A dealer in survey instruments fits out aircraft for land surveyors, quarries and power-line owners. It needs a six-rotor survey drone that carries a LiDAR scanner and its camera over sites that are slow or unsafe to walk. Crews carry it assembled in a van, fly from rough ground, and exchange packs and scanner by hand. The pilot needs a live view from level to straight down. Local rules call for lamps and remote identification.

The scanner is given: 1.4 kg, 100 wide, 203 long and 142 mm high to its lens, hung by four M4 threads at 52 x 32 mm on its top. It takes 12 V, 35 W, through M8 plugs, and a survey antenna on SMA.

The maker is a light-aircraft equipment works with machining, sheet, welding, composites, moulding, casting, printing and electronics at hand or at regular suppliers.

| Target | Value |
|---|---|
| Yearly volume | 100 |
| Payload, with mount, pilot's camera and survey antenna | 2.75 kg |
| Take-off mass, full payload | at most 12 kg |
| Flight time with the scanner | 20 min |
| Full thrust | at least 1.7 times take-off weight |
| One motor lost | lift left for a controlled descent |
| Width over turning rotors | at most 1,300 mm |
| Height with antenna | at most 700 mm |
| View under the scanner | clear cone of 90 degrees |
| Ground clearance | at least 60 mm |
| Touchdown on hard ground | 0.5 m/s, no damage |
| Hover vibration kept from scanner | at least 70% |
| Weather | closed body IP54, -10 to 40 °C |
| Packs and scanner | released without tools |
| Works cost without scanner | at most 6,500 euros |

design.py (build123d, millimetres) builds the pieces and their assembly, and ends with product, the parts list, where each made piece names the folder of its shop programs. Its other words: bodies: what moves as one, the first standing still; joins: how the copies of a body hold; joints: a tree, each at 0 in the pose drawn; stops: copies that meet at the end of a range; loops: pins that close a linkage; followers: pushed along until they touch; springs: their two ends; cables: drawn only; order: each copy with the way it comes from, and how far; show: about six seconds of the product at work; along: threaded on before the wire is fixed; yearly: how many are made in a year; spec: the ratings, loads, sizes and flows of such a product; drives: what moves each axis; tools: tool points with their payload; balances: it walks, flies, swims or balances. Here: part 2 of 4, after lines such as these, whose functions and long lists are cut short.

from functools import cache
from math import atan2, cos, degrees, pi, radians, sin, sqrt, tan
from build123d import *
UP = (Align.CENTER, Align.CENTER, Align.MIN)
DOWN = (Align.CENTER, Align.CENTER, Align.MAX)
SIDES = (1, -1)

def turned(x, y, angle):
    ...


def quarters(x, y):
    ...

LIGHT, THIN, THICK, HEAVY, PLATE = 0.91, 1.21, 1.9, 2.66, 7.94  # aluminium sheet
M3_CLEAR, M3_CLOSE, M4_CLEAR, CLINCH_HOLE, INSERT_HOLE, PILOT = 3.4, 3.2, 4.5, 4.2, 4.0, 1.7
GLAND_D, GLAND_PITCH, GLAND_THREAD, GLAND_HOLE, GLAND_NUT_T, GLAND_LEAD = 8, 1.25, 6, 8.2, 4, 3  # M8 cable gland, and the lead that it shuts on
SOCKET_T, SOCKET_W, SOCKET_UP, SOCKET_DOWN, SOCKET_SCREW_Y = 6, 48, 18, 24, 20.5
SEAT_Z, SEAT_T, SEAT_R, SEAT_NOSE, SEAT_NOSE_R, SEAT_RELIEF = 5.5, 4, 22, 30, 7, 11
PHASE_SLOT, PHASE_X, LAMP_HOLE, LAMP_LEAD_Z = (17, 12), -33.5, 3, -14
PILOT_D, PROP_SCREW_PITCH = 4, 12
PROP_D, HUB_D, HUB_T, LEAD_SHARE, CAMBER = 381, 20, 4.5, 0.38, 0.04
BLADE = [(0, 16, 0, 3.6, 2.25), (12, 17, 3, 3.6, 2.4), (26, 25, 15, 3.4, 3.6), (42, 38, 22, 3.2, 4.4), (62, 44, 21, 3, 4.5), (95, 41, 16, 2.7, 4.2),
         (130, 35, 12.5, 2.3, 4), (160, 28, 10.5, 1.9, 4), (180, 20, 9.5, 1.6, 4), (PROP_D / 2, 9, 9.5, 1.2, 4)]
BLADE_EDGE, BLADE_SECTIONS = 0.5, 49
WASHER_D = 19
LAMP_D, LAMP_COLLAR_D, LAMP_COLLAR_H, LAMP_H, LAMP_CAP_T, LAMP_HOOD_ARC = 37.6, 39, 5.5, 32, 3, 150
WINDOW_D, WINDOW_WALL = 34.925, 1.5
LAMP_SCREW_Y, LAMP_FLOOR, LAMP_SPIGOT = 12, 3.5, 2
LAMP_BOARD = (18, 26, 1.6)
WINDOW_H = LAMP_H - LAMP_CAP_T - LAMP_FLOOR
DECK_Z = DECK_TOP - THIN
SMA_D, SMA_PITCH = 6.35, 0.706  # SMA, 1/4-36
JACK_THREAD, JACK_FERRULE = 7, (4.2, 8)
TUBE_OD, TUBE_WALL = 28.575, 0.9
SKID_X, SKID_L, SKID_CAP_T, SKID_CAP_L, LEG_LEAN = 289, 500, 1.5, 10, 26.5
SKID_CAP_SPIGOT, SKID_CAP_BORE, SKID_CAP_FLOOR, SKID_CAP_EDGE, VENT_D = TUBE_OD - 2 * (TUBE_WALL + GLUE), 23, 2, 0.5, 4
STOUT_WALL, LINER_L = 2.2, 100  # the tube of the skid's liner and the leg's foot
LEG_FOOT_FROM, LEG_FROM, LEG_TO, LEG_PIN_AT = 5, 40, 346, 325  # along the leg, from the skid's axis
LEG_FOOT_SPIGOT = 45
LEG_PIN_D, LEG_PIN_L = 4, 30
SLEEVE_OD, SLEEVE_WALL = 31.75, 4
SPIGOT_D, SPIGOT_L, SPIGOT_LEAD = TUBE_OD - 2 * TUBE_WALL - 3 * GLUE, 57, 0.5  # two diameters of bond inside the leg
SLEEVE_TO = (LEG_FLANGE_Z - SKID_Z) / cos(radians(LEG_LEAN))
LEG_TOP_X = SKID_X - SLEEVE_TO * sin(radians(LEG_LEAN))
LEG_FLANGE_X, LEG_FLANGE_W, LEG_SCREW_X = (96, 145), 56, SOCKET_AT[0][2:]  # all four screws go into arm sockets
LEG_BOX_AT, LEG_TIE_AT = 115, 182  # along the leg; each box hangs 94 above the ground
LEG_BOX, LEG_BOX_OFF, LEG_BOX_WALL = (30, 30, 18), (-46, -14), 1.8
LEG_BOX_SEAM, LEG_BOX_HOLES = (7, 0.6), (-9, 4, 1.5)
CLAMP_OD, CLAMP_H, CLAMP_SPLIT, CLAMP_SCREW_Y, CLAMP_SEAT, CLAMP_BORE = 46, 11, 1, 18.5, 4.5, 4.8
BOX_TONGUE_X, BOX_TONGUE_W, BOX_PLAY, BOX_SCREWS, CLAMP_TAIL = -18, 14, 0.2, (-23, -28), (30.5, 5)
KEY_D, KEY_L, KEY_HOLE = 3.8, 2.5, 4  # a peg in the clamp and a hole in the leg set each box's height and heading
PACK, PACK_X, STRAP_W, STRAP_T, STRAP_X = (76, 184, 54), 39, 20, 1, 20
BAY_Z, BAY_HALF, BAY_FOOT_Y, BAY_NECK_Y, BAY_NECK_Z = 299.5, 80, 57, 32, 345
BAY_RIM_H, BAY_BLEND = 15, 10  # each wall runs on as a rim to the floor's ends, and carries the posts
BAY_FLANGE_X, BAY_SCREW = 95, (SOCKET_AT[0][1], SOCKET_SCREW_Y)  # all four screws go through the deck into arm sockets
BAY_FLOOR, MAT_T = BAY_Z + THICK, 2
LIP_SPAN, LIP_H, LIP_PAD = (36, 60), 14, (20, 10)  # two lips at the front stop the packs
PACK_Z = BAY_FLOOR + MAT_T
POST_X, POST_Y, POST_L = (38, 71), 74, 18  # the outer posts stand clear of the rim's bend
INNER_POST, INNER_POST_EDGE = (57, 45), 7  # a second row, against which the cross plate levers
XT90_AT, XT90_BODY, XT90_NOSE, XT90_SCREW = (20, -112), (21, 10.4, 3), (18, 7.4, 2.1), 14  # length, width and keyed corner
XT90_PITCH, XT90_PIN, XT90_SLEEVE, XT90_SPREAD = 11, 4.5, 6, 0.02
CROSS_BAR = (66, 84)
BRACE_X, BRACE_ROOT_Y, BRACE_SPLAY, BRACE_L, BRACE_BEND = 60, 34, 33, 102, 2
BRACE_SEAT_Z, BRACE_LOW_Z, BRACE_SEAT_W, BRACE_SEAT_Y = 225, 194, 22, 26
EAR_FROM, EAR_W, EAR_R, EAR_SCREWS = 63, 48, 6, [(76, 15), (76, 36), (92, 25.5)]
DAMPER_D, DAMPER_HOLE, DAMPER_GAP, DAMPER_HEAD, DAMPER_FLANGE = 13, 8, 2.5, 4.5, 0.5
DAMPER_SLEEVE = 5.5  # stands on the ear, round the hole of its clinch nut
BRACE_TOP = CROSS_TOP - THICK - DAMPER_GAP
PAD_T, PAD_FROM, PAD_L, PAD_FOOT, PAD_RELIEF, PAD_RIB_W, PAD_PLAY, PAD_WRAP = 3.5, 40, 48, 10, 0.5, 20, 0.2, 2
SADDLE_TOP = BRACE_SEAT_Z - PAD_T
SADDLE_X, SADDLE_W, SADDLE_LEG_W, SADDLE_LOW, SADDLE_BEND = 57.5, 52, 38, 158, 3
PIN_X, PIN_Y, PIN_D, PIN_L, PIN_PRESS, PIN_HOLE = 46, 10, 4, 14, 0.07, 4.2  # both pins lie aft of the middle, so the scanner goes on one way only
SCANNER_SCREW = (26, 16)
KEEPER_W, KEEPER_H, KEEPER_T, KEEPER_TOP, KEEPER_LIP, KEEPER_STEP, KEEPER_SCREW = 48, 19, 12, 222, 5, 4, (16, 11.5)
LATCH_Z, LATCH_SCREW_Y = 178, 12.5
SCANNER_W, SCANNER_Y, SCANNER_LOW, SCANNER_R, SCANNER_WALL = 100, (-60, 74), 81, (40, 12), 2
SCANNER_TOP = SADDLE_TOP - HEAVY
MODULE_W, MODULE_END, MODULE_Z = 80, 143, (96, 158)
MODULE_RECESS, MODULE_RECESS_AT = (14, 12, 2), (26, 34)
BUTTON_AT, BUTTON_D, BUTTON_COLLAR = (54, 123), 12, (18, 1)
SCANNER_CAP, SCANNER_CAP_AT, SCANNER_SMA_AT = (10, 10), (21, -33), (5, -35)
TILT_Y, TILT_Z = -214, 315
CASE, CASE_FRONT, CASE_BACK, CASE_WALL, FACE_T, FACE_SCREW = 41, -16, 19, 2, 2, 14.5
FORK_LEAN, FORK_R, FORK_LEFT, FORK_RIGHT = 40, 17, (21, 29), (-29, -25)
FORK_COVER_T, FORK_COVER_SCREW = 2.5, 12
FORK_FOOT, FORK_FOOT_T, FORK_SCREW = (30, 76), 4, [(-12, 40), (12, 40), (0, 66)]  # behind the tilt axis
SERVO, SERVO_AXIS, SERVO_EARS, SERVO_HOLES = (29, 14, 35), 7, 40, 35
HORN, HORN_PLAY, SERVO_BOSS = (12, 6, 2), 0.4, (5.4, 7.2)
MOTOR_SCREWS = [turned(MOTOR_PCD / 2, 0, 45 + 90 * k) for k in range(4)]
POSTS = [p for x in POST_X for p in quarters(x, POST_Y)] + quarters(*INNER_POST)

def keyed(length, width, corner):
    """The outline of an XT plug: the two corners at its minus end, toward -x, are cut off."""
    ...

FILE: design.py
def make_motor_circlip():
    with BuildPart() as clip:
        with BuildSketch(Plane.XY.offset(1.25)):
            Circle(4)
            Circle(2.5, mode=Mode.SUBTRACT)
            with Locations((3, 0)):
                Rectangle(4, 1.5, mode=Mode.SUBTRACT)
        extrude(amount=0.7)
    return clip.part


# ---------------------------------------------------------------- Propeller, bought balanced

def blade_row(r):
    """Chord, angle, thickness and height at radius r, on a curve through the rows of BLADE that never overshoots them."""
    k = min(sum(row[0] <= r for row in BLADE), len(BLADE) - 1) - 1
    rates = [[(v - u) / (b[0] - a[0]) for u, v in zip(a[1:], b[1:])] for a, b in zip(BLADE, BLADE[1:])]
    slopes = [[0] * 4, *([2 * p * q / (p + q) if p * q > 0 else 0 for p, q in zip(a, b)] for a, b in zip(rates, rates[1:])), rates[-1]]
    h = BLADE[k + 1][0] - BLADE[k][0]
    t = (r - BLADE[k][0]) / h
    return [(1 + 2 * t) * (1 - t) ** 2 * a + t * (1 - t) ** 2 * h * p + t * t * (3 - 2 * t) * b + t * t * (t - 1) * h * q
            for a, b, p, q in zip(BLADE[k][1:], BLADE[k + 1][1:], slopes[k], slopes[k + 1])]


def blade_section(x, hand):
    """The upper and the lower side of the aerofoil at x, each from -y to +y. Hand 1 turns anticlockwise."""
    chord, angle, thick, height = blade_row(abs(x))
    foil, lead = min(abs(x) / BLADE[3][0], 1), hand * (1 if x >= 0 else -1)  # the root is an oval, and grows into the aerofoil
    sides = ([], [])
    for k in range(11):
        s = (1 - cos(pi * k / 10)) / 2
        s = 1 - s if lead > 0 else s  # from the leading edge
        wing = 5 * (0.5938 * sqrt(s) - 0.252 * s - 0.7032 * s ** 2 + 0.5686 * s ** 3 - 0.2072 * s ** 4)
        half = BLADE_EDGE / 2 + (thick - BLADE_EDGE) / 2 * (foil * wing + (1 - foil) * 2 * sqrt(s * (1 - s)))
        along = chord * (0.5 + (LEAD_SHARE - 0.5) * foil - s)
        mean = height + along * sin(radians(angle)) + foil * CAMBER * chord * (4 * s * (1 - s) - 0.7)
        for side, way in zip(sides, SIDES):
            side.append(Vector(x, lead * along * cos(radians(angle)), mean + way * half))
    return sides


BLADE_X = [PROP_D * (k / (BLADE_SECTIONS - 1) - 0.5) for k in range(BLADE_SECTIONS)]


def side_curve(points):
    return Edge.make_spline(points, parameters=list(range(len(points))))


def make_propeller(hand):
    sections = []
    for x in BLADE_X:
        upper, lower = blade_section(x, hand)
        sections.append(Face(Wire([side_curve(upper), Edge.make_line(upper[-1], lower[-1]), side_curve(lower[::-1]), Edge.make_line(lower[0], upper[0])])))
    with BuildPart() as propeller:
        loft(sections)
        Cylinder(HUB_D / 2, HUB_T, align=UP)
        Cylinder(PILOT_D / 2, 20, mode=Mode.SUBTRACT)
        with GridLocations(PROP_SCREW_PITCH, 1, 2, 1):
            Cylinder(M3_CLOSE / 2, 20, mode=Mode.SUBTRACT)
    return propeller.part


def make_propeller_ccw():
    return make_propeller(1)


def make_propeller_cw():
    return make_propeller(-1)


def make_hub_washer():
    with BuildPart() as washer:
        with BuildSketch():
            Circle(WASHER_D / 2)
            with GridLocations(PROP_SCREW_PITCH, 1, 2, 1):
                Circle(M3_CLOSE / 2, mode=Mode.SUBTRACT)
        extrude(amount=THIN)
    return washer.part


# ---------------------------------------------------------------- Navigation lamp; z = 0 is the underside of the motor seat

def board_slot():
    with BuildSketch() as slot:
        Rectangle(LAMP_BOARD[2] + 0.5, LAMP_BOARD[0] + 0.5)
    return slot.sketch


def make_lamp_hood():
    seat = WINDOW_D / 2 + 0.2
    with BuildPart() as hood:
        Cylinder(LAMP_COLLAR_D / 2, LAMP_COLLAR_H, align=DOWN)
        with BuildSketch(Plane.XZ):
            with Locations((-LAMP_D / 2, 0)):
                Rectangle(LAMP_D / 2 - seat, LAMP_H - LAMP_CAP_T - 0.3, align=(Align.MIN, Align.MAX))
        shade = revolve(axis=Axis.Z, revolution_arc=LAMP_HOOD_ARC, mode=Mode.PRIVATE)
        add(shade.rotate(Axis.Z, -LAMP_HOOD_ARC / 2))  # keeps the light off the body
        with Locations((0, 0, -LAMP_FLOOR)):
            Cylinder(seat, LAMP_H, align=DOWN, mode=Mode.SUBTRACT)
        with Locations(*MOTOR_SCREWS):
            Cylinder(3.2, 2.2, align=DOWN, mode=Mode.SUBTRACT)  # room for the motor's screws
        with GridLocations(1, 2 * LAMP_SCREW_Y, 1, 2):
            Hole(M3_CLEAR / 2, LAMP_COLLAR_H)
        extrude(Plane.XY.offset(-LAMP_FLOOR) * board_slot(), amount=1.8, dir=(0, 0, 1), mode=Mode.SUBTRACT)
        with Locations((-LAMP_D / 2, 0, LAMP_LEAD_Z - SEAT_Z + SEAT_T)):
            Cylinder(LAMP_HOLE / 2, 6, rotation=(0, 90, 0), mode=Mode.SUBTRACT)
    return hood.part


WINDOW_LEAD_Z = LAMP_LEAD_Z - SEAT_Z + SEAT_T + LAMP_H - LAMP_CAP_T


def make_lamp_window():
    with BuildPart() as window:
        with BuildSketch():
            Circle(WINDOW_D / 2)
            Circle(WINDOW_D / 2 - WINDOW_WALL, mode=Mode.SUBTRACT)
        extrude(amount=WINDOW_H)
        with Locations((-WINDOW_D / 2, 0, WINDOW_LEAD_Z)):
            Cylinder(LAMP_HOLE / 2, 6, rotation=(0, 90, 0), mode=Mode.SUBTRACT)
    return window.part


def make_lamp_cap():
    with BuildPart() as cap:
        Cylinder(LAMP_D / 2, LAMP_CAP_T, align=UP)
        fillet(cap.edges().sort_by(Axis.Z)[0], 1)
        Cylinder(WINDOW_D / 2 - WINDOW_WALL - 0.2, LAMP_CAP_T + LAMP_SPIGOT, align=UP)
        chamfer(cap.edges().sort_by(Axis.Z)[-1], 0.5)
        extrude(Plane.XY.offset(LAMP_BOARD_Z) * board_slot(), amount=5, dir=(0, 0, 1), mode=Mode.SUBTRACT)
        with Locations(Rot(180, 0, 0)), GridLocations(1, 2 * LAMP_SCREW_Y, 1, 2):
            CounterSinkHole(M3_CLEAR / 2, 3.36, 10, 90)
    return cap.part


LAMP_BOARD_Z = LAMP_H - LAMP_FLOOR + 1.2 - LAMP_BOARD[1]


def make_lamp_board():
    with BuildPart() as board:
        with BuildSketch():
            Rectangle(*LAMP_BOARD[:2])
        extrude(amount=LAMP_BOARD[2])
    return board.part


# ---------------------------------------------------------------- Landing gear

def tube(outside, wall):
    with BuildSketch() as ring:
        Circle(outside / 2)
        Circle(outside / 2 - wall, mode=Mode.SUBTRACT)
    return ring.sketch


def make_leg():
    with BuildPart() as leg:
        extrude(Plane.XY.offset(LEG_FROM) * tube(TUBE_OD, TUBE_WALL), amount=LEG_TO - LEG_FROM, dir=(0, 0, 1))
        with Locations((0, 0, LEG_PIN_AT)):
            Cylinder(LEG_PIN_D / 2, 2 * TUBE_OD, rotation=(90, 0, 0), mode=Mode.SUBTRACT)
        with Locations((0, 0, LEG_BOX_AT)):
            Cylinder(KEY_HOLE / 2, TUBE_OD, rotation=(0, -90, 0), align=UP, mode=Mode.SUBTRACT)
    return leg.part


def make_leg_foot():
    """Flush with the leg. Its wall is thick where the weld to the skid softens it."""
    with BuildPart() as foot:
        with Locations((0, 0, LEG_FOOT_FROM)):
            Cylinder(TUBE_OD / 2, LEG_FROM - LEG_FOOT_FROM, align=UP)
        with Locations((0, 0, LEG_FROM)):
            Cylinder(SPIGOT_D / 2, LEG_FOOT_SPIGOT, align=UP)
        chamfer(foot.edges().sort_by(Axis.Z)[-1], SPIGOT_LEAD)
        Cylinder(TUBE_OD / 2 - STOUT_WALL, LEG_FROM + LEG_FOOT_SPIGOT, align=UP, mode=Mode.SUBTRACT)
        Cylinder(TUBE_OD / 2, 2 * TUBE_OD, rotation=(90, 0, 0), mode=Mode.SUBTRACT)  # saddle for the skid
    return foot.part


def make_skid():
    with BuildPart() as skid:
        extrude(tube(TUBE_OD, TUBE_WALL), amount=SKID_L / 2, both=True)
        Cylinder(VENT_D / 2, TUBE_OD, rotation=(-90, 0, 0), align=UP, mode=Mode.SUBTRACT)  # vents the weld into the leg
    return skid.part


def make_skid_liner():
    # Bonded into the welded skid, under the leg, where it doubles the tube's strength
    with BuildPart() as liner:
        Cylinder(SPIGOT_D / 2, LINER_L, align=DOWN)
        chamfer(liner.edges().sort_by(Axis.Z)[-1], SPIGOT_LEAD)
        Hole(TUBE_OD / 2 - STOUT_WALL)
    return liner.part


def make_skid_cap():
    with BuildPart() as cap:
        Cylinder(TUBE_OD / 2, SKID_CAP_T, align=UP)
        chamfer(cap.edges().sort_by(Axis.Z)[-1], SKID_CAP_EDGE)
        Cylinder(SKID_CAP_SPIGOT / 2, SKID_CAP_L, align=DOWN)
        chamfer(cap.edges().sort_by(Axis.Z)[0], SKID_CAP_EDGE)
        with Locations((0, 0, SKID_CAP_T - SKID_CAP_FLOOR)):
            Cylinder(SKID_CAP_BORE / 2, SKID_CAP_L, align=DOWN, mode=Mode.SUBTRACT)
    return cap.part


def make_leg_sleeve():
    """z = 0 is the shoulder that the leg's end bears on. Its wall is thick where the weld softens it."""
    with BuildPart() as sleeve:
        Cylinder(SLEEVE_OD / 2, SLEEVE_TO - LEG_TO + SLEEVE_OD, align=UP)
        split(bisect_by=Plane((0, 0, SLEEVE_TO - LEG_TO), z_dir=(sin(radians(LEG_LEAN)), 0, cos(radians(LEG_LEAN)))), keep=Keep.BOTTOM)
        Cylinder(SPIGOT_D / 2, SPIGOT_L, align=DOWN)
        chamfer(sleeve.edges().sort_by(Axis.Z)[0], SPIGOT_LEAD)
        Cylinder(SLEEVE_OD / 2 - SLEEVE_WALL, 3 * SPIGOT_L, mode=Mode.SUBTRACT)
        with Locations((0, 0, LEG_PIN_AT - LEG_TO)):
            Cylinder(LEG_PIN_D / 2, 2 * SLEEVE_OD, rotation=(90, 0, 0), mode=Mode.SUBTRACT)
    return sleeve.part


LEG_FLANGE_HOLES = [(x - LEG_TOP_X, s * SOCKET_SCREW_Y) for x in LEG_SCREW_X for s in SIDES]


def leg_flange_outline():
    with BuildSketch() as outline:
        with Locations((sum(LEG_FLANGE_X) / 2 - LEG_TOP_X, 0)):
            RectangleRounded(LEG_FLANGE_X[1] - LEG_FLANGE_X[0], LEG_FLANGE_W, 7)
        Circle(11, mode=Mode.SUBTRACT)
    return outline.sketch


def make_leg_flange():
    with BuildPart() as flange:
        with BuildSketch():
            add(leg_flange_outline())
            with Locations(*LEG_FLANGE_HOLES):
                Circle(M3_CLEAR / 2, mode=Mode.SUBTRACT)
        extrude(amount=PLATE)
    return flange.part


LEG_TILT = Rot(0, -LEG_LEAN, 0)
LEG_SENSOR = (LEG_BOX[0] - 2 * LEG_BOX_WALL - 0.6, LEG_BOX[1] - 2 * LEG_BOX_WALL - 0.6, LEG_BOX[2] - LEG_BOX_WALL - 1)
CLAMP_SCREW_AT = [Pos(CLAMP_SEAT, s * CLAMP_SCREW_Y, 0) * Rot(0, 90, 0) for s in SIDES]
BOX_SCREW_AT = [Pos(x, BOX_TONGUE_W / 2 + CLAMP_TAIL[1], 0) * Rot(-90, 0, 0) for x in BOX_SCREWS]


def clamp_half(side):
    """About the leg's axis: the outboard (1) or the inboard half of the collar."""
    with BuildSketch() as half:
        add(tube(CLAMP_OD, (CLAMP_OD - TUBE_OD) / 2))
        with Locations((side * (CLAMP_OD + CLAMP_SPLIT) / 2, 0)):
            Rectangle(CLAMP_OD, CLAMP_OD + 2, mode=Mode.INTERSECT)
    return half.sketch


def make_leg_clamp():
    with BuildPart() as clamp:
        with BuildSketch():
            add(clamp_half(-1))
            with Locations((BOX_TONGUE_X, BOX_TONGUE_W / 2)):
                Rectangle(CLAMP_TAIL[0] + BOX_TONGUE_X, CLAMP_TAIL[1], align=(Align.MAX, Align.MIN))  # the tail that the box is screwed to
                Rectangle(CLAMP_OD, BOX_TONGUE_W + BOX_PLAY, align=Align.MAX, mode=Mode.SUBTRACT)
        extrude(amount=CLAMP_H / 2, both=True)
        with Locations(Pos(KEY_L - TUBE_OD / 2, 0, 0) * Rot(0, 90, 0)):
            Cylinder(KEY_D / 2, KEY_L + 1, align=DOWN)
        chamfer(clamp.faces().filter_by(Axis.X).sort_by_distance((0, 0, 0))[0].edges(), 0.5)
        with Locations(*CLAMP_SCREW_AT):
            Cylinder(PILOT / 2, 14.5, align=DOWN, mode=Mode.SUBTRACT)
        with Locations(*BOX_SCREW_AT):
            Cylinder(1.25, CLAMP_TAIL[1], align=DOWN, mode=Mode.SUBTRACT)
    return clamp.part


def make_clamp_cap():
    with BuildPart() as cap:
        extrude(clamp_half(1), amount=CLAMP_H / 2, both=True)
        with Locations(*CLAMP_SCREW_AT):
            Cylinder(1.25, CLAMP_SEAT, align=DOWN, mode=Mode.SUBTRACT)
            Cylinder(CLAMP_BORE / 2, CLAMP_OD, align=UP, mode=Mode.SUBTRACT)
    return cap.part


def make_leg_box():
    """A level box, whose tongue sits in the clamp's notch; the origin is on the leg's axis."""
    x, z = LEG_BOX_OFF
    with BuildPart() as box:
        with Locations(LEG_TILT * Pos(BOX_TONGUE_X - BOX_PLAY, 0, 0)):
            Box(18, BOX_TONGUE_W, CLAMP_H, align=(Align.MAX, Align.CENTER, Align.CENTER))
        with BuildSketch(Plane.XY.offset(z)):
            with Locations((x, 0)):
                RectangleRounded(*LEG_BOX[:2], 2.5)
        extrude(amount=LEG_BOX[2] / 2, both=True)
        with Locations((x, 0, z + LEG_BOX[2] / 2 - LEG_BOX_WALL)):
            Box(LEG_BOX[0] - 2 * LEG_BOX_WALL, LEG_BOX[1] - 2 * LEG_BOX_WALL, 30, align=DOWN, mode=Mode.SUBTRACT)
            Cylinder(2.5, 6, mode=Mode.SUBTRACT)
        with Locations((x, 0, z + LEG_BOX[2] / 2)):
            with Locations((LEG_BOX_SEAM[0], 0)):
                Box(LEG_BOX_SEAM[1], LEG_BOX[1], 2 * LEG_BOX_SEAM[1], mode=Mode.SUBTRACT)  # seam across the top
            with Locations(*[(LEG_BOX_HOLES[0], s * LEG_BOX_HOLES[1]) for s in SIDES]):
                Cylinder(LEG_BOX_HOLES[2], LEG_BOX_WALL, mode=Mode.SUBTRACT)
        with Locations(LEG_TILT), Locations(*BOX_SCREW_AT):
            Cylinder(PILOT / 2, 14.5, align=DOWN, mode=Mode.SUBTRACT)
    return box.part


def make_rangefinder():
    with BuildPart() as sensor:
        Box(*LEG_SENSOR, align=DOWN)
        with Locations((0, 0, -LEG_SENSOR[2])), GridLocations(13, 1, 2, 1):
            Cylinder(5.5, 3, align=DOWN)
        fillet(sensor.edges().group_by(Axis.Z)[0], 1.5)
    return sensor.part


def make_compass():
    with BuildPart() as sensor:
        Box(*LEG_SENSOR, align=DOWN)
        fillet(sensor.edges().filter_by(Axis.Z), 1)
    return sensor.part


LEG_LEAD_D, LEG_LEAD_TURN = GLAND_LEAD, 33
LEG_LEAD_X = -(TUBE_OD + LEG_LEAD_D) / 2 - 0.3


def make_cable_tie():
    r, small = TUBE_OD / 2, LEG_LEAD_D / 2 + 0.3
    lean = degrees(atan2(sqrt(LEG_LEAD_X ** 2 - (r - small) ** 2), r - small))
    with BuildPart() as tie:
        with BuildSketch():
            for grow, mode in ((0.9, Mode.ADD), (0, Mode.SUBTRACT)):
                a, b = turned(-r - grow, 0, -lean), turned(-small - grow, 0, -lean)
                Circle(r + grow, mode=mode)
                with Locations((LEG_LEAD_X, 0)):
                    Circle(small + grow, mode=mode)
                Polygon(a, (LEG_LEAD_X + b[0], b[1]), (LEG_LEAD_X + b[0], -b[1]), (a[0], -a[1]), align=None, mode=mode)
        extrude(amount=1.25, both=True)
        with Locations((-6, r, 0)):
            Box(4, 2.6, 4)
        Cylinder(r, 6, mode=Mode.SUBTRACT)
    return tie.part


# ---------------------------------------------------------------- Battery bay

def bend_section(centre, inner, thickness, start, end):
    """A bend of sheet about centre, from one angle to another."""
    with BuildSketch() as bend:
        with BuildLine():
            arcs = [CenterArc(centre, r, start, end - start) for r in (inner, inner + thickness)]
            Line(arcs[0] @ 0, arcs[1] @ 0)
            Line(arcs[0] @ 1, arcs[1] @ 1)
        make_face()
    return bend.sketch


BAY_BEND = 2
BAY_H, BAY_L = DECK_Z - BAY_Z, PACK[1] + 2 * (MAT_T - BAY_BEND)


def bay_windows():
    with BuildSketch() as windows:
        with GridLocations(104, 1, 2, 1):
            RectangleRounded(34, 68, 6)
        with GridLocations(1, 40, 1, 3):
            RectangleRounded(54, 30, 6)
    return windows.sketch


def bay_floor():
    with BuildSketch() as floor:
        Rectangle(2 * (BAY_HALF - BAY_BEND), BAY_L)
        with Locations(*POSTS):
            Circle(CLINCH_HOLE / 2, mode=Mode.SUBTRACT)
        add(bay_windows(), mode=Mode.SUBTRACT)
    return floor.sketch


def bay_wall():
    """In y and z, between the two bends."""
    low, high, neck = THICK + BAY_BEND, BAY_H - THICK - BAY_BEND, BAY_NECK_Z - BAY_Z
    half = [(BAY_L / 2, low), (BAY_L / 2, BAY_RIM_H), (BAY_FOOT_Y, BAY_RIM_H), (BAY_NECK_Y, neck), (BAY_NECK_Y, high)]
    with BuildSketch() as wall:
        Polygon(*half, *[(-y, z) for y, z in half[::-1]], align=None)
        fillet(wall.vertices().filter_by(lambda v: low < v.Y - 1 < high - 2 and abs(v.X) < BAY_L / 2 - 1), BAY_BLEND)
        fillet(wall.vertices().filter_by(lambda v: v.Y > low + 1 and abs(v.X) > BAY_L / 2 - 1), 4)
    return wall.sketch


def bay_flange():
    start = BAY_HALF + THICK + BAY_BEND
    with BuildSketch() as flange:
        with Locations((start, 0)):
            Rectangle(BAY_FLANGE_X - start, 2 * BAY_NECK_Y, align=(Align.MIN, Align.CENTER))
        fillet(flange.vertices().group_by(Axis.X)[-1], 3)
    return flange.sketch


def bay_lips():
    """In x and z, above their bend."""
    with BuildSketch() as lips:
        with Locations(*[(s * sum(LIP_SPAN) / 2, THICK + BAY_BEND) for s in SIDES]):
            Rectangle(LIP_SPAN[1] - LIP_SPAN[0], LIP_H - BAY_BEND, align=(Align.CENTER, Align.MIN))
        fillet(lips.vertices().group_by(Axis.Y)[-1], 3)
    return lips.sketch


def make_battery_tray():
    with BuildPart() as side:
        extrude(Plane.XZ * bend_section((BAY_HALF - BAY_BEND, THICK + BAY_BEND), BAY_BEND, THICK, -90, 0), amount=BAY_L / 2, both=True)
        extrude(Plane.YZ.offset(BAY_HALF) * bay_wall(), amount=THICK, dir=(1, 0, 0))
        extrude(Plane.XZ * bend_section((BAY_HALF + THICK + BAY_BEND, BAY_H - THICK - BAY_BEND), BAY_BEND, THICK, 90, 180), amount=BAY_NECK_Y, both=True)
        extrude(Plane.XY.offset(BAY_H - THICK) * bay_flange(), amount=THICK, dir=(0, 0, 1))
    with BuildPart() as tray:
        extrude(bay_floor(), amount=THICK, dir=(0, 0, 1))
        add([side.part, side.part.rotate(Axis.Z, 180)])
        for x in (LIP_SPAN[0], -LIP_SPAN[1]):
            extrude(Plane.YZ.offset(x) * bend_section((-BAY_L / 2, THICK + BAY_BEND), BAY_BEND, THICK, 180, 270), amount=LIP_SPAN[1] - LIP_SPAN[0], dir=(1, 0, 0))
        extrude(Plane.XZ.offset(BAY_L / 2 + BAY_BEND) * bay_lips(), amount=THICK, dir=(0, -1, 0))
        with Locations(*[(x, y, BAY_H) for x, y in quarters(*BAY_SCREW)]):
            Hole(M3_CLEAR / 2, THICK)
    return tray.part


def make_battery_mat():
    # Keeps the packs off the metal
    with BuildPart() as mat:
        with BuildSketch():
            RectangleRounded(2 * PACK_X + PACK[0], BAY_L, 4)
            add(bay_windows(), mode=Mode.SUBTRACT)
        extrude(amount=MAT_T)
    return mat.part


def make_lip_pad():
    # Between a pack's nose and the lip that stops it
    with BuildPart() as pad:
        Box(LIP_PAD[0], MAT_T, LIP_PAD[1], align=(Align.CENTER, Align.MAX, Align.MAX))
    return pad.part


def make_battery():
    with BuildPart() as pack:
        Box(*PACK, align=UP)
        fillet(pack.edges(), 4)
    return pack.part


def make_battery_strap():
    """Runs lengthwise round one pack and the tray's floor."""
    with BuildPart() as strap:
        with BuildSketch(Plane.YZ):
            height = PACK_Z + PACK[2] - BAY_Z
            with Locations((0, height / 2)):
                inside = Rectangle(PACK[1], height, mode=Mode.PRIVATE)
                RectangleRounded(PACK[1] + 2 * STRAP_T, height + 2 * STRAP_T, STRAP_T + 1)
            add(inside, mode=Mode.SUBTRACT)
        extrude(amount=STRAP_W / 2, both=True)
    return strap.part


def make_battery_socket():
    # XT90, panel type
    with BuildPart() as socket:
        with BuildSketch():
            RectangleRounded(2 * XT90_SCREW + 8, 12, 3)
            with GridLocations(2 * XT90_SCREW, 1, 2, 1):
                Circle(1.5, mode=Mode.SUBTRACT)
        extrude(amount=3.5)
        extrude(Plane.XY.offset(-6) * keyed(*XT90_BODY), amount=12, dir=(0, 0, 1))
        extrude(Plane.XY.offset(-6) * keyed(*XT90_NOSE), amount=9, dir=(0, 0, 1), mode=Mode.SUBTRACT)
        with GridLocations(XT90_PITCH, 1, 2, 1):
            Cylinder(XT90_SLEEVE / 2, 6, align=UP, mode=Mode.SUBTRACT)
    return socket.part


def make_socket_contact():
    with BuildPart() as contact:
        with Locations((0, 0, 3)):
            Cylinder(XT90_SLEEVE / 2, 4, align=UP)
            with Locations((0, 0, 3)):
                Cylinder(XT90_SLEEVE / 2 + 0.6, 1, align=UP)
            Cylinder((XT90_PIN + XT90_SPREAD) / 2, 8, align=DOWN)
        chamfer(contact.edges().sort_by(Axis.Z)[0], 0.6)
        with Locations((0, 0, 2)), PolarLocations(0, 2, angular_range=180):
            Box(0.5, XT90_SLEEVE, 8, align=DOWN, mode=Mode.SUBTRACT)  # the slit pin springs in its sleeve
    return contact.part


def make_battery_plug():
    with BuildPart() as plug:
        extrude(Plane.XY.offset(-6) * keyed(*XT90_BODY), amount=12, dir=(0, 0, -1))
        extrude(Plane.XY.offset(-6) * keyed(*XT90_NOSE), amount=8.5, dir=(0, 0, 1))
        with GridLocations(XT90_PITCH, 1, 2, 1):
            Cylinder(XT90_SLEEVE / 2, 36, mode=Mode.SUBTRACT)
    return plug.part


def make_plug_contact():
    with BuildPart() as contact:
        with Locations((0, 0, 2.5)):
            Cylinder(XT90_SLEEVE / 2, 20.5, align=DOWN)
            Cylinder(XT90_PIN / 2, 9, align=DOWN, mode=Mode.SUBTRACT)
    return contact.part


# ---------------------------------------------------------------- Payload mount

def ear_point(u, v):
    """In the aircraft's plan, on the rear left ear: u along the brace's arm, v inward from its outer face."""
    a = radians(BRACE_SPLAY)
    return BRACE_X + THICK + BRACE_BEND * (1 - cos(a)) + u * sin(a) - v * cos(a), BRACE_ROOT_Y + BRACE_BEND * sin(a) + u * cos(a) + v * sin(a)


DAMPERS = [p for u, v in EAR_SCREWS for p in quarters(*ear_point(u, v))]


def make_cross_plate():
    a = radians(BRACE_SPLAY)
    reach = lambda y, v: (y - ear_point(0, v)[1]) / cos(a)
    toe = INNER_POST[1] - INNER_POST_EDGE
    half = [(POST_X[0], CROSS_BAR[0]), (INNER_POST[0] - INNER_POST_EDGE, toe), ear_point(reach(toe, -3), -3), ear_point(reach(CROSS_BAR[0], -3), -3), ear_point(BRACE_L, 0), ear_point(BRACE_L, EAR_W),
            ear_point(reach(CROSS_BAR[1], EAR_W), EAR_W)]
    half = [(x, y - POST_Y) for x, y in half]
    with BuildPart() as plate:
        with BuildSketch() as outline:
            Polygon(*half, *[(-x, y) for x, y in half[::-1]], align=None)
            fillet(outline.vertices(), EAR_R)
            with Locations(*[(x, y - POST_Y) for x, y in DAMPERS if y > 0]):
                Circle(DAMPER_HOLE / 2, mode=Mode.SUBTRACT)
            with Locations(*[(x, y - POST_Y) for x, y in POSTS if y > 0]):
                Circle(M3_CLEAR / 2, mode=Mode.SUBTRACT)
        extrude(amount=THICK)
    return plate.part


BRACE_RISE, BRACE_DROP = BRACE_TOP - BRACE_SEAT_Z, BRACE_LOW_Z - BRACE_SEAT_Z


def brace_root():
    """In y and z; z = 0 is the seat for the saddle."""
    with BuildSketch() as root:
        Polygon((-BRACE_ROOT_Y, BRACE_DROP), (BRACE_ROOT_Y, BRACE_DROP), (BRACE_ROOT_Y, -BRACE_BEND), (-BRACE_ROOT_Y, -BRACE_BEND), align=None)
        with Locations(*[(s * KEEPER_SCREW[0], KEEPER_TOP - KEEPER_SCREW[1] - BRACE_SEAT_Z) for s in SIDES]):
            Circle(CLINCH_HOLE / 2, mode=Mode.SUBTRACT)
    return root.sketch


def brace_seat(side):
    with BuildSketch() as seat:
        with Locations((-BRACE_BEND, 0)):
            Rectangle(BRACE_SEAT_W - BRACE_BEND, 2 * BRACE_SEAT_Y, align=(Align.MAX, Align.CENTER))
        fillet(seat.vertices().group_by(Axis.X)[0], 4)
        with Locations((PIN_X - BRACE_X, side * PIN_Y)):
            Circle(PIN_HOLE / 2, mode=Mode.SUBTRACT)
    return seat.sketch


def brace_arm():
    """In u and z, up to the bend of its ear."""
    top = BRACE_RISE - THICK - BRACE_BEND
    with BuildSketch() as arm:
        Polygon((0, BRACE_DROP), (7, BRACE_DROP), (BRACE_L - 6, top - 9), (BRACE_L, top - 9), (BRACE_L, top), (EAR_FROM, top), (EAR_FROM, top - 3), (4, -BRACE_BEND), (0, -BRACE_BEND), align=None)
    return arm.sketch


def brace_ear():
    """In u and v."""
    with BuildSketch() as ear:
        with Locations((EAR_FROM, THICK + BRACE_BEND)):
            Rectangle(BRACE_L - EAR_FROM, EAR_W - THICK - BRACE_BEND, align=(Align.MIN, Align.MIN))
        fillet(ear.vertices().group_by(Axis.Y)[-1], EAR_R)
        with Locations(*EAR_SCREWS):
            Circle(CLINCH_HOLE / 2, mode=Mode.SUBTRACT)
    return ear.sketch

def make_payload_brace():
    x, y = ear_point(0, 0)
    frame = Plane((x - BRACE_X, y, 0), x_dir=(*turned(1, 0, 90 - BRACE_SPLAY), 0), z_dir=(0, 0, 1))  # x is u, y is v
    corner = THICK + BRACE_BEND
    with BuildPart() as arm:
        extrude(Plane.XZ * brace_arm(), amount=THICK, dir=(0, 1, 0))
        extrude(Plane.YZ.offset(EAR_FROM) * bend_section((corner, BRACE_RISE - corner), BRACE_BEND, THICK, 90, 180), amount=BRACE_L - EAR_FROM, dir=(1, 0, 0))
        extrude(Plane.XY.offset(BRACE_RISE) * brace_ear(), amount=THICK, dir=(0, 0, -1))
    with BuildPart() as brace:
        extrude(Plane.XY.offset(BRACE_DROP) * bend_section((corner, BRACE_ROOT_Y), BRACE_BEND, THICK, 180 - BRACE_SPLAY, 180), amount=-BRACE_DROP - BRACE_BEND, dir=(0, 0, 1))
        add(arm.part.moved(frame.location))
        mirror(about=Plane.XZ)
        extrude(Plane.YZ * brace_root(), amount=THICK, dir=(1, 0, 0))
        extrude(Plane.XZ * bend_section((-BRACE_BEND, -BRACE_BEND), BRACE_BEND, THICK, 0, 90), amount=BRACE_SEAT_Y, both=True)
        extrude(brace_seat(1), amount=THICK, dir=(0, 0, 1))
    return brace.part


def make_mirrored_payload_brace():
    with BuildPart() as brace:
        add(make_payload_brace())
        mirror(about=Plane.XZ, mode=Mode.REPLACE)
    return brace.part


def make_damper():
    """A bushing of silicone gel; z = 0 is the brace's ear."""
    # Twelve at 4 N/mm carry 1.9 kg: they sag by 0.4 and swing at 25 Hz, under a third of the rotors' speed in hover
    with BuildPart() as damper:
        with Locations((0, 0, DAMPER_GAP)):
            Cylinder(DAMPER_HOLE / 2, THICK, align=UP)
        with Locations((0, 0, DAMPER_GAP + THICK)):
            Cylinder(DAMPER_D / 2, DAMPER_HEAD, align=UP)
        Hole(DAMPER_SLEEVE / 2)
    return damper.part


def make_damper_sleeve():
    """Its screw clamps it on the ear, and not the gel. Its flange can't pass the hole in the cross plate."""
    with BuildPart() as sleeve:
        with Locations((0, 0, DAMPER_GAP + THICK + DAMPER_HEAD)):
            Cylinder(DAMPER_D / 2, DAMPER_FLANGE, align=UP)
            Cylinder(DAMPER_SLEEVE / 2, DAMPER_GAP + THICK + DAMPER_HEAD, align=DOWN)
        Hole(M3_CLOSE / 2)
    return sleeve.part


def make_damper_ring():
    with BuildPart() as ring:
        extrude(tube(DAMPER_D, (DAMPER_D - DAMPER_SLEEVE) / 2), amount=DAMPER_GAP)
    return ring.part


def saddle_top(pin_hole=PIN_D):
    with BuildSketch() as top:
        Rectangle(2 * (SADDLE_X - HEAVY - SADDLE_BEND), SADDLE_W)
        with Locations(*quarters(*SCANNER_SCREW)):
            Circle(M4_CLEAR / 2, mode=Mode.SUBTRACT)
        with Locations(*[(s * PIN_X, PIN_Y) for s in SIDES]):
            Circle(pin_hole / 2, mode=Mode.SUBTRACT)
        RectangleRounded(32, 32, 8, mode=Mode.SUBTRACT)
    return top.sketch


def saddle_leg():
    """In y and z; z = 0 is the saddle's top."""
    half = [(SADDLE_LEG_W / 2, SADDLE_LOW - SADDLE_TOP), (SADDLE_LEG_W / 2, LATCH_Z + 6 - SADDLE_TOP), (SADDLE_W / 2, BRACE_LOW_Z - SADDLE_TOP), (SADDLE_W / 2, -HEAVY - SADDLE_BEND)]
    with BuildSketch() as leg:
        Polygon(*half, *[(-y, z) for y, z in half[::-1]], align=None)
        fillet(leg.vertices().group_by(Axis.Y)[0], 6)
        with Locations(*[(s * LATCH_SCREW_Y, LATCH_Z - SADDLE_TOP) for s in SIDES]):
            Circle(CLINCH_HOLE / 2, mode=Mode.SUBTRACT)
    return leg.sketch


def make_scanner_saddle():
    corner = HEAVY + SADDLE_BEND
    with BuildPart() as saddle:
        extrude(Plane.XZ * bend_section((SADDLE_X - corner, -corner), SADDLE_BEND, HEAVY, 0, 90), amount=SADDLE_W / 2, both=True)
        extrude(Plane.YZ.offset(SADDLE_X) * saddle_leg(), amount=HEAVY, dir=(-1, 0, 0))
        mirror(about=Plane.YZ)
        extrude(saddle_top(), amount=HEAVY, dir=(0, 0, -1))
    return saddle.part


def make_seat_pad():
    """Lies over the saddle's shoulder; z = 0 is the saddle's top."""
    # The latch draws its two hard feet, fore and aft, against the brace; its rib takes the side load
    corner, out = HEAVY + SADDLE_BEND, BRACE_X - PAD_PLAY
    with BuildPart() as pad:
        with BuildSketch(Plane.XZ):
            Polygon((PAD_FROM, PAD_T), (PAD_FROM, -PAD_WRAP), (SADDLE_X, -PAD_WRAP), (SADDLE_X, PAD_T), align=None)
        extrude(amount=PAD_L / 2, both=True)
        with Locations((PAD_FROM, 0, PAD_T)):
            Box(2 * SADDLE_X, PAD_L - 2 * PAD_FOOT, 2 * PAD_RELIEF, mode=Mode.SUBTRACT)
        with BuildSketch(Plane.XZ):
            low = BRACE_LOW_Z + 2 - SADDLE_TOP
            Polygon((SADDLE_X, PAD_T - PAD_RELIEF), (SADDLE_X, low), (out, low), (out, -PAD_WRAP), align=None)  # its slope leads the saddle in
        extrude(amount=PAD_RIB_W / 2, both=True)
        with BuildSketch(Plane.XZ):
            RectangleRounded(2 * SADDLE_X, 4 * corner, corner, align=(Align.CENTER, Align.MAX))
        extrude(amount=PAD_L, both=True, mode=Mode.SUBTRACT)
        with Locations(*[(PIN_X, s * PIN_Y) for s in SIDES]):
            Cylinder(PIN_D / 2 + 0.25, 3 * PAD_T, mode=Mode.SUBTRACT)
    return pad.part


def make_locating_pin():
    with BuildPart() as pin:
        Cylinder(PIN_D / 2 - 0.03, PIN_L, align=UP)
        chamfer(pin.edges().sort_by(Axis.Z)[-1], 2, 0.9, reference=pin.faces().filter_by(GeomType.CYLINDER)[0])
        Cylinder(PIN_D / 2 + PIN_PRESS / 2, HEAVY, align=UP)
        Cylinder(3, 1, align=DOWN)
    return pin.part


KEEPER_BORE_D, KEEPER_BORE = 6.5, 3.3


def keeper_outline():
    with BuildSketch() as outline:
        RectangleRounded(KEEPER_W, KEEPER_H, 4, align=(Align.CENTER, Align.MAX))
    return outline.sketch


def make_latch_keeper():
    """Lies on its back; y = 0 is the lip that the latch's hook bears on."""
    with BuildPart() as keeper:
        extrude(keeper_outline(), amount=KEEPER_T)
        Box(KEEPER_W + 2, 2 * KEEPER_STEP, KEEPER_T - KEEPER_LIP, align=UP, mode=Mode.SUBTRACT)
        with Locations(*[(s * KEEPER_SCREW[0], -KEEPER_SCREW[1], KEEPER_T) for s in SIDES]):
            CounterBoreHole(M3_CLEAR / 2, KEEPER_BORE_D / 2, KEEPER_BORE)
    return keeper.part


# The draw latch, shut: x out from its base, z up from the lever's pivot
LATCH_T, LATCH_PIVOT, HOOK_PIVOT, LATCH_PIN = 1.2, (14.5, 0), (12, -10), 3
LIP_X, LIP_Z = BRACE_X + THICK + KEEPER_T - SADDLE_X, KEEPER_TOP - LATCH_Z
LEVER_BACK, LEVER_WINDOW, LEVER_WINDOW_Z, LEVER_SWING = 19.5, (4, 14), -19, 90
LATCH_STOP_Z, LATCH_TAIL_W = -29, 9
HOOK_T, HOOK_W, HOOK_BACK, HOOK_Z, HOOK_TONGUE = 0.8, 14.8, 26, (-3, 38), 4
CLAW_X, CLAW_W, CLAW_DEPTH = LIP_X + 0.5, 14, 2
# Two springs of 16 N/mm press the claw down: they are 26 long when free, 23 in the open latch and 20.5 in the shut one, which draws with 176 N
# Saddle, pad, brace and keeper may stray by 1.3 together, which leaves 134 to 218 N
SPRING_D, SPRING_WIRE, SPRING_RATE, SPRING_FREE, SPRING_SHUT, LATCH_DRAW, LATCH_SPARE = 6.5, 1.3, 16, 26, 20.5, 2.5, 2
SPRING_AT = [(21.6, s * 3.6, HOOK_Z[1] - LATCH_T - SPRING_SHUT) for s in SIDES]
SHELF_Z = SPRING_AT[0][2] - LATCH_T
CATCH_T, CATCH_W, CATCH_BARB, CATCH_NOSE, CATCH_LIFT = 0.5, 3.4, 0.8, 4, 5
CATCH_Z = LEVER_WINDOW_Z + 0.4


def make_latch_base():
    with BuildPart() as base:
        with BuildSketch(Plane.YZ):
            with Locations((0, -3)):
                RectangleRounded(34, 26, 5)
            with GridLocations(2 * LATCH_SCREW_Y, 1, 2, 1):
                Circle(M3_CLEAR / 2, mode=Mode.SUBTRACT)
            with Locations((0, LATCH_STOP_Z / 2)):
                Rectangle(LATCH_TAIL_W, -LATCH_STOP_Z)
        extrude(amount=LATCH_T)
        with Locations((0, 0, LATCH_STOP_Z)):
            Box(LEVER_BACK - LATCH_T, LATCH_TAIL_W, LATCH_T, align=(Align.MIN, Align.CENTER, Align.MIN))  # the lever stops on this tab, 2 past centre
        with BuildSketch(Plane.XZ.offset(4.4), Plane.XZ.offset(-4.4 - LATCH_T)):
            Polygon((0, -7), (LATCH_PIVOT[0], -3), (LATCH_PIVOT[0], 3), (0, 5.3), align=None)
            with Locations(LATCH_PIVOT):
                Circle(3)
        extrude(amount=LATCH_T)
        with Locations((LATCH_PIVOT[0], 0, 0)):
            Cylinder(LATCH_PIN / 2, 14, rotation=(90, 0, 0))
    return base.part


def make_latch_lever():
    with BuildPart() as lever:
        with BuildSketch(Plane.XZ) as side:
            Polygon((10, 5), (8.5, -14), (15, -32), (15.5, -37), (13, -42), (5, -46), (5.5, -47.2), (14, -43.5), (LEVER_BACK, -34), (LEVER_BACK, 5), align=None)
            fillet(side.vertices().filter_by(lambda v: v.X > 13.5 and v.Y < -33 and v.X != 15.5 or v.X < 9 and v.Y > -20), 4)
            with Locations(LATCH_PIVOT):
                Circle(LATCH_PIN / 2 + 0.05, mode=Mode.SUBTRACT)
        extrude(amount=7, both=True)
        with Locations((LEVER_BACK - LATCH_T, 0, 6)):
            Box(20, 11.6, 39, align=(Align.MAX, Align.CENTER, Align.MAX), mode=Mode.SUBTRACT)
        with Locations((LEVER_BACK, 0, LEVER_WINDOW_Z)):
            Box(4, *LEVER_WINDOW, align=UP, mode=Mode.SUBTRACT)  # the catch comes through this window
        with Locations(*[(HOOK_PIVOT[0], s * 7.4, HOOK_PIVOT[1]) for s in SIDES]):
            Cylinder(LATCH_PIN / 2, 2.4, rotation=(90, 0, 0))
    return lever.part


def make_latch_hook():
    """The sheath that the lever draws down. Its roof bears on the springs."""
    low, top = HOOK_Z
    with BuildPart() as hook:
        with BuildSketch(Plane.XZ):
            Polygon((9, -13), (15, -13), (HOOK_BACK, low), (HOOK_BACK, top), (CLAW_X, top), (CLAW_X, 20), (9, 2), align=None)
            with Locations(HOOK_PIVOT):
                Circle(LATCH_PIN / 2 + 0.05, mode=Mode.SUBTRACT)
        extrude(amount=HOOK_W / 2 + HOOK_T, both=True)
        fillet(hook.edges().filter_by(Axis.Z).group_by(Axis.X)[-1], HOOK_T)
        with BuildSketch(Plane.XZ):
            roof, inside = CLAW_X + LATCH_T + 0.2, HOOK_BACK - HOOK_T
            Polygon((0, -20), (HOOK_BACK + 1, -20), (HOOK_BACK + 1, low), (inside, low), (inside, top - LATCH_T), (roof, top - LATCH_T), (roof, top + 1), (0, top + 1), align=None)
        extrude(amount=HOOK_W / 2, both=True, mode=Mode.SUBTRACT)
        with Locations((HOOK_BACK, 0, SHELF_Z - LATCH_DRAW)):
            Box(3 * HOOK_T, HOOK_TONGUE + 0.4, LATCH_DRAW + LATCH_T + LATCH_SPARE, align=UP, mode=Mode.SUBTRACT)  # its ends stop the claw
    return hook.part


def make_latch_claw():
    """Hooks over the keeper's lip, and runs down through the sheath to a shelf under the springs."""
    back = LIP_X - KEEPER_LIP - 0.5
    with BuildPart() as claw:
        with BuildSketch(Plane.XZ) as strip:
            Polygon((back, LIP_Z - CLAW_DEPTH), (back, LIP_Z), (CLAW_X, LIP_Z), (CLAW_X, SHELF_Z), (HOOK_BACK - HOOK_T - 0.2, SHELF_Z), (HOOK_BACK - HOOK_T - 0.2, SHELF_Z + LATCH_T),
                    (CLAW_X + LATCH_T, SHELF_Z + LATCH_T), (CLAW_X + LATCH_T, LIP_Z + LATCH_T), (back - LATCH_T, LIP_Z + LATCH_T), (back - LATCH_T, LIP_Z - CLAW_DEPTH), align=None)
            fillet(strip.vertices().group_by(Axis.Y)[-1], LATCH_T)
        extrude(amount=CLAW_W / 2, both=True)
        with Locations((HOOK_BACK, 0, SHELF_Z)):
            Box(3 * HOOK_T, HOOK_TONGUE, LATCH_T, align=(Align.MAX, Align.CENTER, Align.MIN))
    return claw.part


def make_latch_spring():
    with BuildPart() as spring:
        extrude(tube(SPRING_D, SPRING_WIRE), amount=SPRING_SHUT)
    return spring.part


def make_latch_catch():
    """The safety catch: a leaf whose barb lies over the edge of the lever's window, until a thumb lifts it."""
    barb, top = LEVER_BACK + 0.2, CATCH_Z + CATCH_T
    with BuildPart() as catch:
        with BuildSketch(Plane.XZ):
            Polygon((LATCH_T, CATCH_Z), (barb, CATCH_Z), (barb, LEVER_WINDOW_Z - CATCH_BARB), (barb + CATCH_NOSE, CATCH_Z), (barb + CATCH_NOSE, top), (LATCH_T + CATCH_T, top),
                    (LATCH_T + CATCH_T, top + 7), (LATCH_T, top + 7), align=None)
        extrude(amount=CATCH_W / 2, both=True)
    return catch.part


# ---------------------------------------------------------------- Scanner, bought as a unit; z = 0 is its top

SCANNER_H, BROW = SCANNER_TOP - SCANNER_LOW, (19, 9)
LASER_HEAD, LASER_Y = (70, 62, 66), -6


@cache
def scanner_form(inset):
    with BuildPart() as form:
        with BuildSketch(Plane.XY.offset(inset - SCANNER_H)) as plan:
            with Locations((0, sum(SCANNER_Y) / 2)):
                Rectangle(SCANNER_W - 2 * inset, SCANNER_Y[1] - SCANNER_Y[0] - 2 * inset)
            fillet(plan.vertices().group_by(Axis.Y)[0], SCANNER_R[0] - inset)
            fillet(plan.vertices().group_by(Axis.Y)[-1], SCANNER_R[1] - inset)
        extrude(amount=SCANNER_H - 2 * inset)
        top = form.faces().sort_by(Axis.Z)[-1]
        chamfer(top.edges(), BROW[1], BROW[0], reference=top)
        fillet(form.faces().sort_by(Axis.Z)[0].edges(), 5 - inset)
    return form.part


def scanner_front():
    """Where the front shell lies, from the side."""
    with BuildSketch(Plane.YZ) as side:
        Polygon((-80, 6 - SCANNER_H), (-55, 6 - SCANNER_H), (2, -54), (-12, -10), (-32, -10), (-52, -BROW[0] - 1), (-80, -BROW[0] - 1), align=None)
        fillet(side.vertices().filter_by(lambda v: v.X > -70), 10)
    return side.sketch


def scanner_lid():
    with BuildSketch() as plan:
        add(scanner_form(0).faces().sort_by(Axis.Z)[-1])
        offset(amount=-1)
    return plan.sketch


def make_scanner_chassis():
    with BuildPart() as chassis:
        add(scanner_form(0))
        add(scanner_form(SCANNER_WALL), mode=Mode.SUBTRACT)
        extrude(scanner_front(), amount=SCANNER_W, both=True, mode=Mode.SUBTRACT)
        extrude(scanner_lid(), amount=3, both=True, mode=Mode.SUBTRACT)
        with Locations((0, LASER_Y, -SCANNER_H)):
            Cylinder(27, 10, mode=Mode.SUBTRACT)
        with Locations(*[(s * SCANNER_W / 2, 11, 8 - SCANNER_H) for s in SIDES]):
            Box(1.2, 1, SCANNER_H - BROW[0] - 10, align=UP, mode=Mode.SUBTRACT)  # seam of the rear case
        with Locations(Pos(SCANNER_W / 2, BUTTON_AT[0], BUTTON_AT[1] - SCANNER_TOP) * Rot(0, 90, 0)):
            Cylinder(BUTTON_COLLAR[0] / 2, 2 * BUTTON_COLLAR[1])
    return chassis.part


def make_scanner_front_shell():
    with BuildPart() as shell:
        add(scanner_form(0))
        add(scanner_form(SCANNER_WALL), mode=Mode.SUBTRACT)
        extrude(scanner_front(), amount=SCANNER_W, both=True, mode=Mode.INTERSECT)
    return shell.part


def make_scanner_top():
    with BuildPart() as top:
        extrude(scanner_lid(), amount=SCANNER_WALL, dir=(0, 0, -1))
        with Locations(*quarters(*SCANNER_SCREW)):
            Cylinder(5, 9, align=DOWN)
            Cylinder(2, 8, align=DOWN, mode=Mode.SUBTRACT)  # M4
    return top.part


def make_scanner_window():
    with BuildPart() as window:
        Cylinder(27, SCANNER_WALL, align=UP)
        Cylinder(30, 3, align=DOWN)
        chamfer(window.edges().sort_by(Axis.Z)[0], 1.5)
    return window.part


def make_scanner_laser_head():
    with BuildPart() as head:
        Box(*LASER_HEAD, align=UP)
        fillet(head.edges().filter_by(Axis.Z), 8)
        with Locations((0, 0, LASER_HEAD[2])), GridLocations(8, 1, 8, 1):
            Box(4, LASER_HEAD[1], 6, align=DOWN, mode=Mode.SUBTRACT)  # cooling ribs
    return head.part


def make_scanner_navigation_unit():
    with BuildPart() as unit:
        Box(60, 67, 15, align=UP)
    return unit.part


def make_scanner_logger():
    with BuildPart() as logger:
        Box(70, 22, 90, align=(Align.CENTER, Align.MAX, Align.MIN))
    return logger.part


def make_scanner_button():
    with BuildPart() as button:
        Cylinder(BUTTON_D / 2, 1.5, align=UP)
        fillet(button.edges().sort_by(Axis.Z)[-1], 1)
    return button.part


def make_scanner_cap():
    """Shuts a data socket on the scanner's top."""
    with BuildPart() as cap:
        Cylinder(SCANNER_CAP[0] / 2, SCANNER_CAP[1], align=UP)
        fillet(cap.edges().sort_by(Axis.Z)[-1], 1)
    return cap.part


SMA_STUB, SMA_MATE, SMA_ELBOW = 9, 5, (11.5, 13)  # a socket's height, the thread that a plug takes, and where an angled plug's lead leaves
M8_SOCKET, M8_MATE, M8_ELBOW = 7, 5, (14, 22)


def make_scanner_antenna_socket():
    with BuildPart() as socket:
        extrude(hex_socket(8, 0), amount=2, dir=(0, 0, 1))
        Cylinder(SMA_D / 2, SMA_STUB, align=UP)  # SMA
    return socket.part


def make_scanner_socket():
    # M8 circular connector, A coded
    with BuildPart() as socket:
        Cylinder(6.5, 3, align=UP)
        Cylinder(5.5, M8_SOCKET, align=UP)
        with Locations((0, 0, M8_SOCKET)):
            Cylinder(4, M8_MATE + 1, align=DOWN, mode=Mode.SUBTRACT)
    return socket.part


def make_scanner_plug():
    """M8, angled; z = 0 is the socket's mouth, and the lead leaves toward -x."""
    with BuildPart() as plug:
        Cylinder(4, M8_MATE, align=DOWN)
        Cylinder(5.75, 8, align=UP)  # the ring that screws it in
        Cylinder(5, M8_ELBOW[0] + 5, align=UP)
        fillet(plug.edges().sort_by(Axis.Z)[-1], 2)
        with Locations(Pos(0, 0, M8_ELBOW[0]) * Rot(0, -90, 0)):
            Cone(4.5, 3, M8_ELBOW[1], align=UP)
    return plug.part


def make_coax_plug():
    """SMA, angled; z = 0 is the mouth of its nut, and the lead leaves toward -x."""
    with BuildPart() as plug:
        extrude(hex_socket(8, 0), amount=8, dir=(0, 0, 1))
        Cylinder(SMA_D / 2, SMA_MATE, align=UP, mode=Mode.SUBTRACT)
        with Locations((0, 0, SMA_ELBOW[0])):
            Box(6, 6, 7)
            Cylinder(JACK_FERRULE[0] / 2, SMA_ELBOW[1], rotation=(0, -90, 0), align=UP)
    return plug.part


@cache
def module_form():
    """The survey camera's case; the origin is under its front face."""
    with BuildPart() as form:
        with BuildSketch() as plan:
            Rectangle(MODULE_W, MODULE_END - SCANNER_Y[1], align=(Align.CENTER, Align.MIN))
            fillet(plan.vertices().group_by(Axis.Y)[-1], 20)
        extrude(amount=MODULE_Z[1] - MODULE_Z[0])
        fillet(form.faces().sort_by(Axis.Z)[-1].edges().filter_by(lambda e: e.center().Y > 1), 12)
        fillet(form.faces().sort_by(Axis.Z)[0].edges().filter_by(lambda e: e.center().Y > 1), 3)
    return form.part


MODULE_SEAM = Plane((0, 0, 11), z_dir=(0, -0.34, 0.94))


def make_survey_camera_hood():
    with BuildPart() as hood:
        add(module_form())
        split(bisect_by=MODULE_SEAM, keep=Keep.TOP)
        with BuildSketch(Plane.XY.offset(MODULE_Z[1] - MODULE_Z[0])):
            with Locations(MODULE_RECESS_AT):
                RectangleRounded(*MODULE_RECESS[:2], 1.5)
        extrude(amount=-MODULE_RECESS[2], mode=Mode.SUBTRACT)
    return hood.part


def make_survey_camera_body():
    with BuildPart() as body:
        add(module_form())
        split(bisect_by=MODULE_SEAM, keep=Keep.BOTTOM)
    return body.part


def make_survey_camera_lens():
    with BuildPart() as lens:
        Cylinder(31, 12, align=DOWN)
        Cylinder(27, 19, align=DOWN)
        with Locations((0, 0, -19)):
            Cone(22, 10, 3, align=UP, mode=Mode.SUBTRACT)
    return lens.part


# ---------------------------------------------------------------- Forward camera, about its tilt axis

FORK_TOP = DECK_Z - TILT_Z
SERVO_PLACE = Location(Plane((FORK_RIGHT[0], 0, 0), x_dir=(0, *turned(1, 0, FORK_LEAN)), z_dir=(1, 0, 0)))
SERVO_SCREWS = [SERVO[0] / 2 - SERVO_AXIS + s * SERVO_HOLES / 2 for s in SIDES]
HORN_Z = -FORK_RIGHT[0] - CASE / 2
CAMERA, LENS_D = (22, 22, 22), 12
PIVOT_D, PIVOT_L, PIVOT_ROOM = 4, 6, 7.8


def fork_side(r):
    with BuildSketch() as side:
        Circle(r)
        Rectangle(120, 2 * r, rotation=FORK_LEAN, align=(Align.MIN, Align.CENTER))
        with Locations((FORK_FOOT[1], FORK_TOP)):
            Rectangle(200, 200, align=(Align.MAX, Align.MAX), mode=Mode.INTERSECT)
    return side.sketch


def fork_pocket(inset):
    with BuildSketch() as pocket:
        with Locations(turned(32, 0, FORK_LEAN)):
            SlotOverall(30 - 2 * inset, 2 * (FORK_R - 5 - inset), rotation=FORK_LEAN)
    return pocket.sketch


FORK_COVER_PLACE = Pos(FORK_LEFT[1] + FORK_COVER_T, *turned(FORK_COVER_SCREW, 0, FORK_LEAN)) * Rot(0, 90, 0)


def make_camera_fork():
    with BuildPart() as fork:
        extrude(Plane.YZ.offset(FORK_LEFT[0]) * fork_side(FORK_R), amount=FORK_LEFT[1] - FORK_LEFT[0], dir=(1, 0, 0))
        extrude(Plane.YZ.offset(FORK_LEFT[1]) * fork_pocket(0), amount=FORK_LEFT[1] - FORK_LEFT[0] - CASE_WALL, dir=(-1, 0, 0), mode=Mode.SUBTRACT)
        with Locations(FORK_COVER_PLACE):
            Cylinder(PILOT / 2, 2 * (FORK_LEFT[1] - FORK_LEFT[0] + FORK_COVER_T), mode=Mode.SUBTRACT)
        extrude(Plane.YZ.offset(FORK_RIGHT[0]) * fork_side(FORK_R - 3), amount=FORK_RIGHT[1] - FORK_RIGHT[0], dir=(1, 0, 0))
        with Locations((FORK_RIGHT[0], FORK_FOOT[0], FORK_TOP)):
            Box(FORK_LEFT[1] - FORK_RIGHT[0], FORK_FOOT[1] - FORK_FOOT[0], FORK_FOOT_T, align=(Align.MIN, Align.MIN, Align.MAX))
        with Locations(*[(x, y, FORK_TOP) for x, y in FORK_SCREW]):
            Cylinder(M3_CLEAR / 2, 2 * FORK_FOOT_T, mode=Mode.SUBTRACT)
        with Locations(SERVO_PLACE):
            with Locations((SERVO[0] / 2 - SERVO_AXIS, 0)):
                Box(SERVO[0] + 0.5, SERVO[1] + 0.5, 10, mode=Mode.SUBTRACT)
            with Locations(*[(x, 0) for x in SERVO_SCREWS]):
                Cylinder(SERVO_BOSS[0] / 2, SERVO_BOSS[1], align=UP)
                Cylinder(PILOT / 2, SERVO_BOSS[1], align=UP, mode=Mode.SUBTRACT)
        with Locations(Pos(FORK_LEFT[1], 0, 0) * Rot(0, 90, 0)):
            CounterBoreHole(PIVOT_D / 2 + 0.15, PIVOT_ROOM / 2, FORK_LEFT[1] - CASE / 2 - PIVOT_L + 0.6, 13)
    return fork.part


def make_fork_cover():
    """Closes the fork's left cheek over the pivot; its pad sits in the cheek's pocket."""
    inside = Plane.YZ.offset(FORK_LEFT[1])
    with BuildPart() as cover:
        extrude(inside * fork_side(FORK_R), amount=FORK_COVER_T, dir=(1, 0, 0))
        fillet(cover.faces().sort_by(Axis.X)[-1].edges().filter_by(lambda e: e.center().Z < FORK_TOP - 1 and e.center().Y < FORK_FOOT[1] - 1), 2)
        extrude(inside * fork_pocket(0.25), amount=1, dir=(-1, 0, 0))
        with Locations(inside.location):
            Cylinder(PIVOT_ROOM / 2, 1.2, align=UP, mode=Mode.SUBTRACT)
        with Locations(FORK_COVER_PLACE):
            Cylinder(1.25, 2 * FORK_COVER_T, mode=Mode.SUBTRACT)
    return cover.part


def horn_outline(play=0):
    with BuildSketch() as horn:
        with Locations((HORN[0] / 2 - HORN[1] / 4, 0)):
            SlotOverall(HORN[0] + HORN[1] / 2 + play, HORN[1] + play)
    return horn.sketch


def make_camera_case():
    front = Plane.XZ.offset(-CASE_FRONT - FACE_T)
    depth = CASE_BACK - CASE_FRONT - FACE_T
    with BuildPart() as case:
        with BuildSketch(front):
            RectangleRounded(CASE, CASE, 4)
        extrude(amount=-depth)
        fillet(case.faces().sort_by(Axis.Y)[-1].edges(), 3)
        with BuildSketch(front):
            RectangleRounded(CASE - 2 * CASE_WALL, CASE - 2 * CASE_WALL, 2)
            with GridLocations(CASE - 8, CASE - 8, 2, 2):
                RectangleRounded(10, 10, 2, mode=Mode.SUBTRACT)
            with GridLocations(CASE - 4, 1, 2, 1):
                Rectangle(9, 26, mode=Mode.SUBTRACT)  # thick where the pivot and the horn sit
        extrude(amount=CASE_WALL - depth, mode=Mode.SUBTRACT)
        with Locations(front.location), GridLocations(2 * FACE_SCREW, 2 * FACE_SCREW, 2, 2):
            Cylinder(PILOT / 2, 10, align=DOWN, mode=Mode.SUBTRACT)
        with Locations(Pos(CASE / 2, 0, 0) * Rot(0, 90, 0)):
            Cylinder(INSERT_HOLE / 2, 8, align=DOWN, mode=Mode.SUBTRACT)
        extrude(Plane(SERVO_PLACE).offset(HORN_Z) * horn_outline(HORN_PLAY), amount=HORN[2], dir=(1, 0, 0), mode=Mode.SUBTRACT)
        with Locations((0, CASE_BACK, -6)):
            Cylinder(2.5, 6, rotation=(90, 0, 0), mode=Mode.SUBTRACT)
    return case.part


def make_camera_face():
    with BuildPart() as face:
        with BuildSketch():
            RectangleRounded(CASE, CASE, 4)
        extrude(amount=FACE_T)
        chamfer(face.faces().sort_by(Axis.Z)[-1].edges(), 0.8)
        with Locations((0, 0, FACE_T)):
            Cone(9.5, 8.5, 2, align=UP)
        Cylinder(LENS_D / 2 + 0.2, 20, mode=Mode.SUBTRACT)
        with GridLocations(2 * FACE_SCREW, 2 * FACE_SCREW, 2, 2):
            Cylinder(1.25, 20, mode=Mode.SUBTRACT)
    return face.part


def make_forward_camera():
    with BuildPart() as camera:
        Box(*CAMERA, align=DOWN)
        fillet(camera.edges().filter_by(Axis.Z), 3)
        Cylinder(LENS_D / 2, 8, align=UP)
        with Locations((0, 0, 8)):
            Cone(2.5, 4.8, 1.2, align=DOWN, mode=Mode.SUBTRACT)
    return camera.part
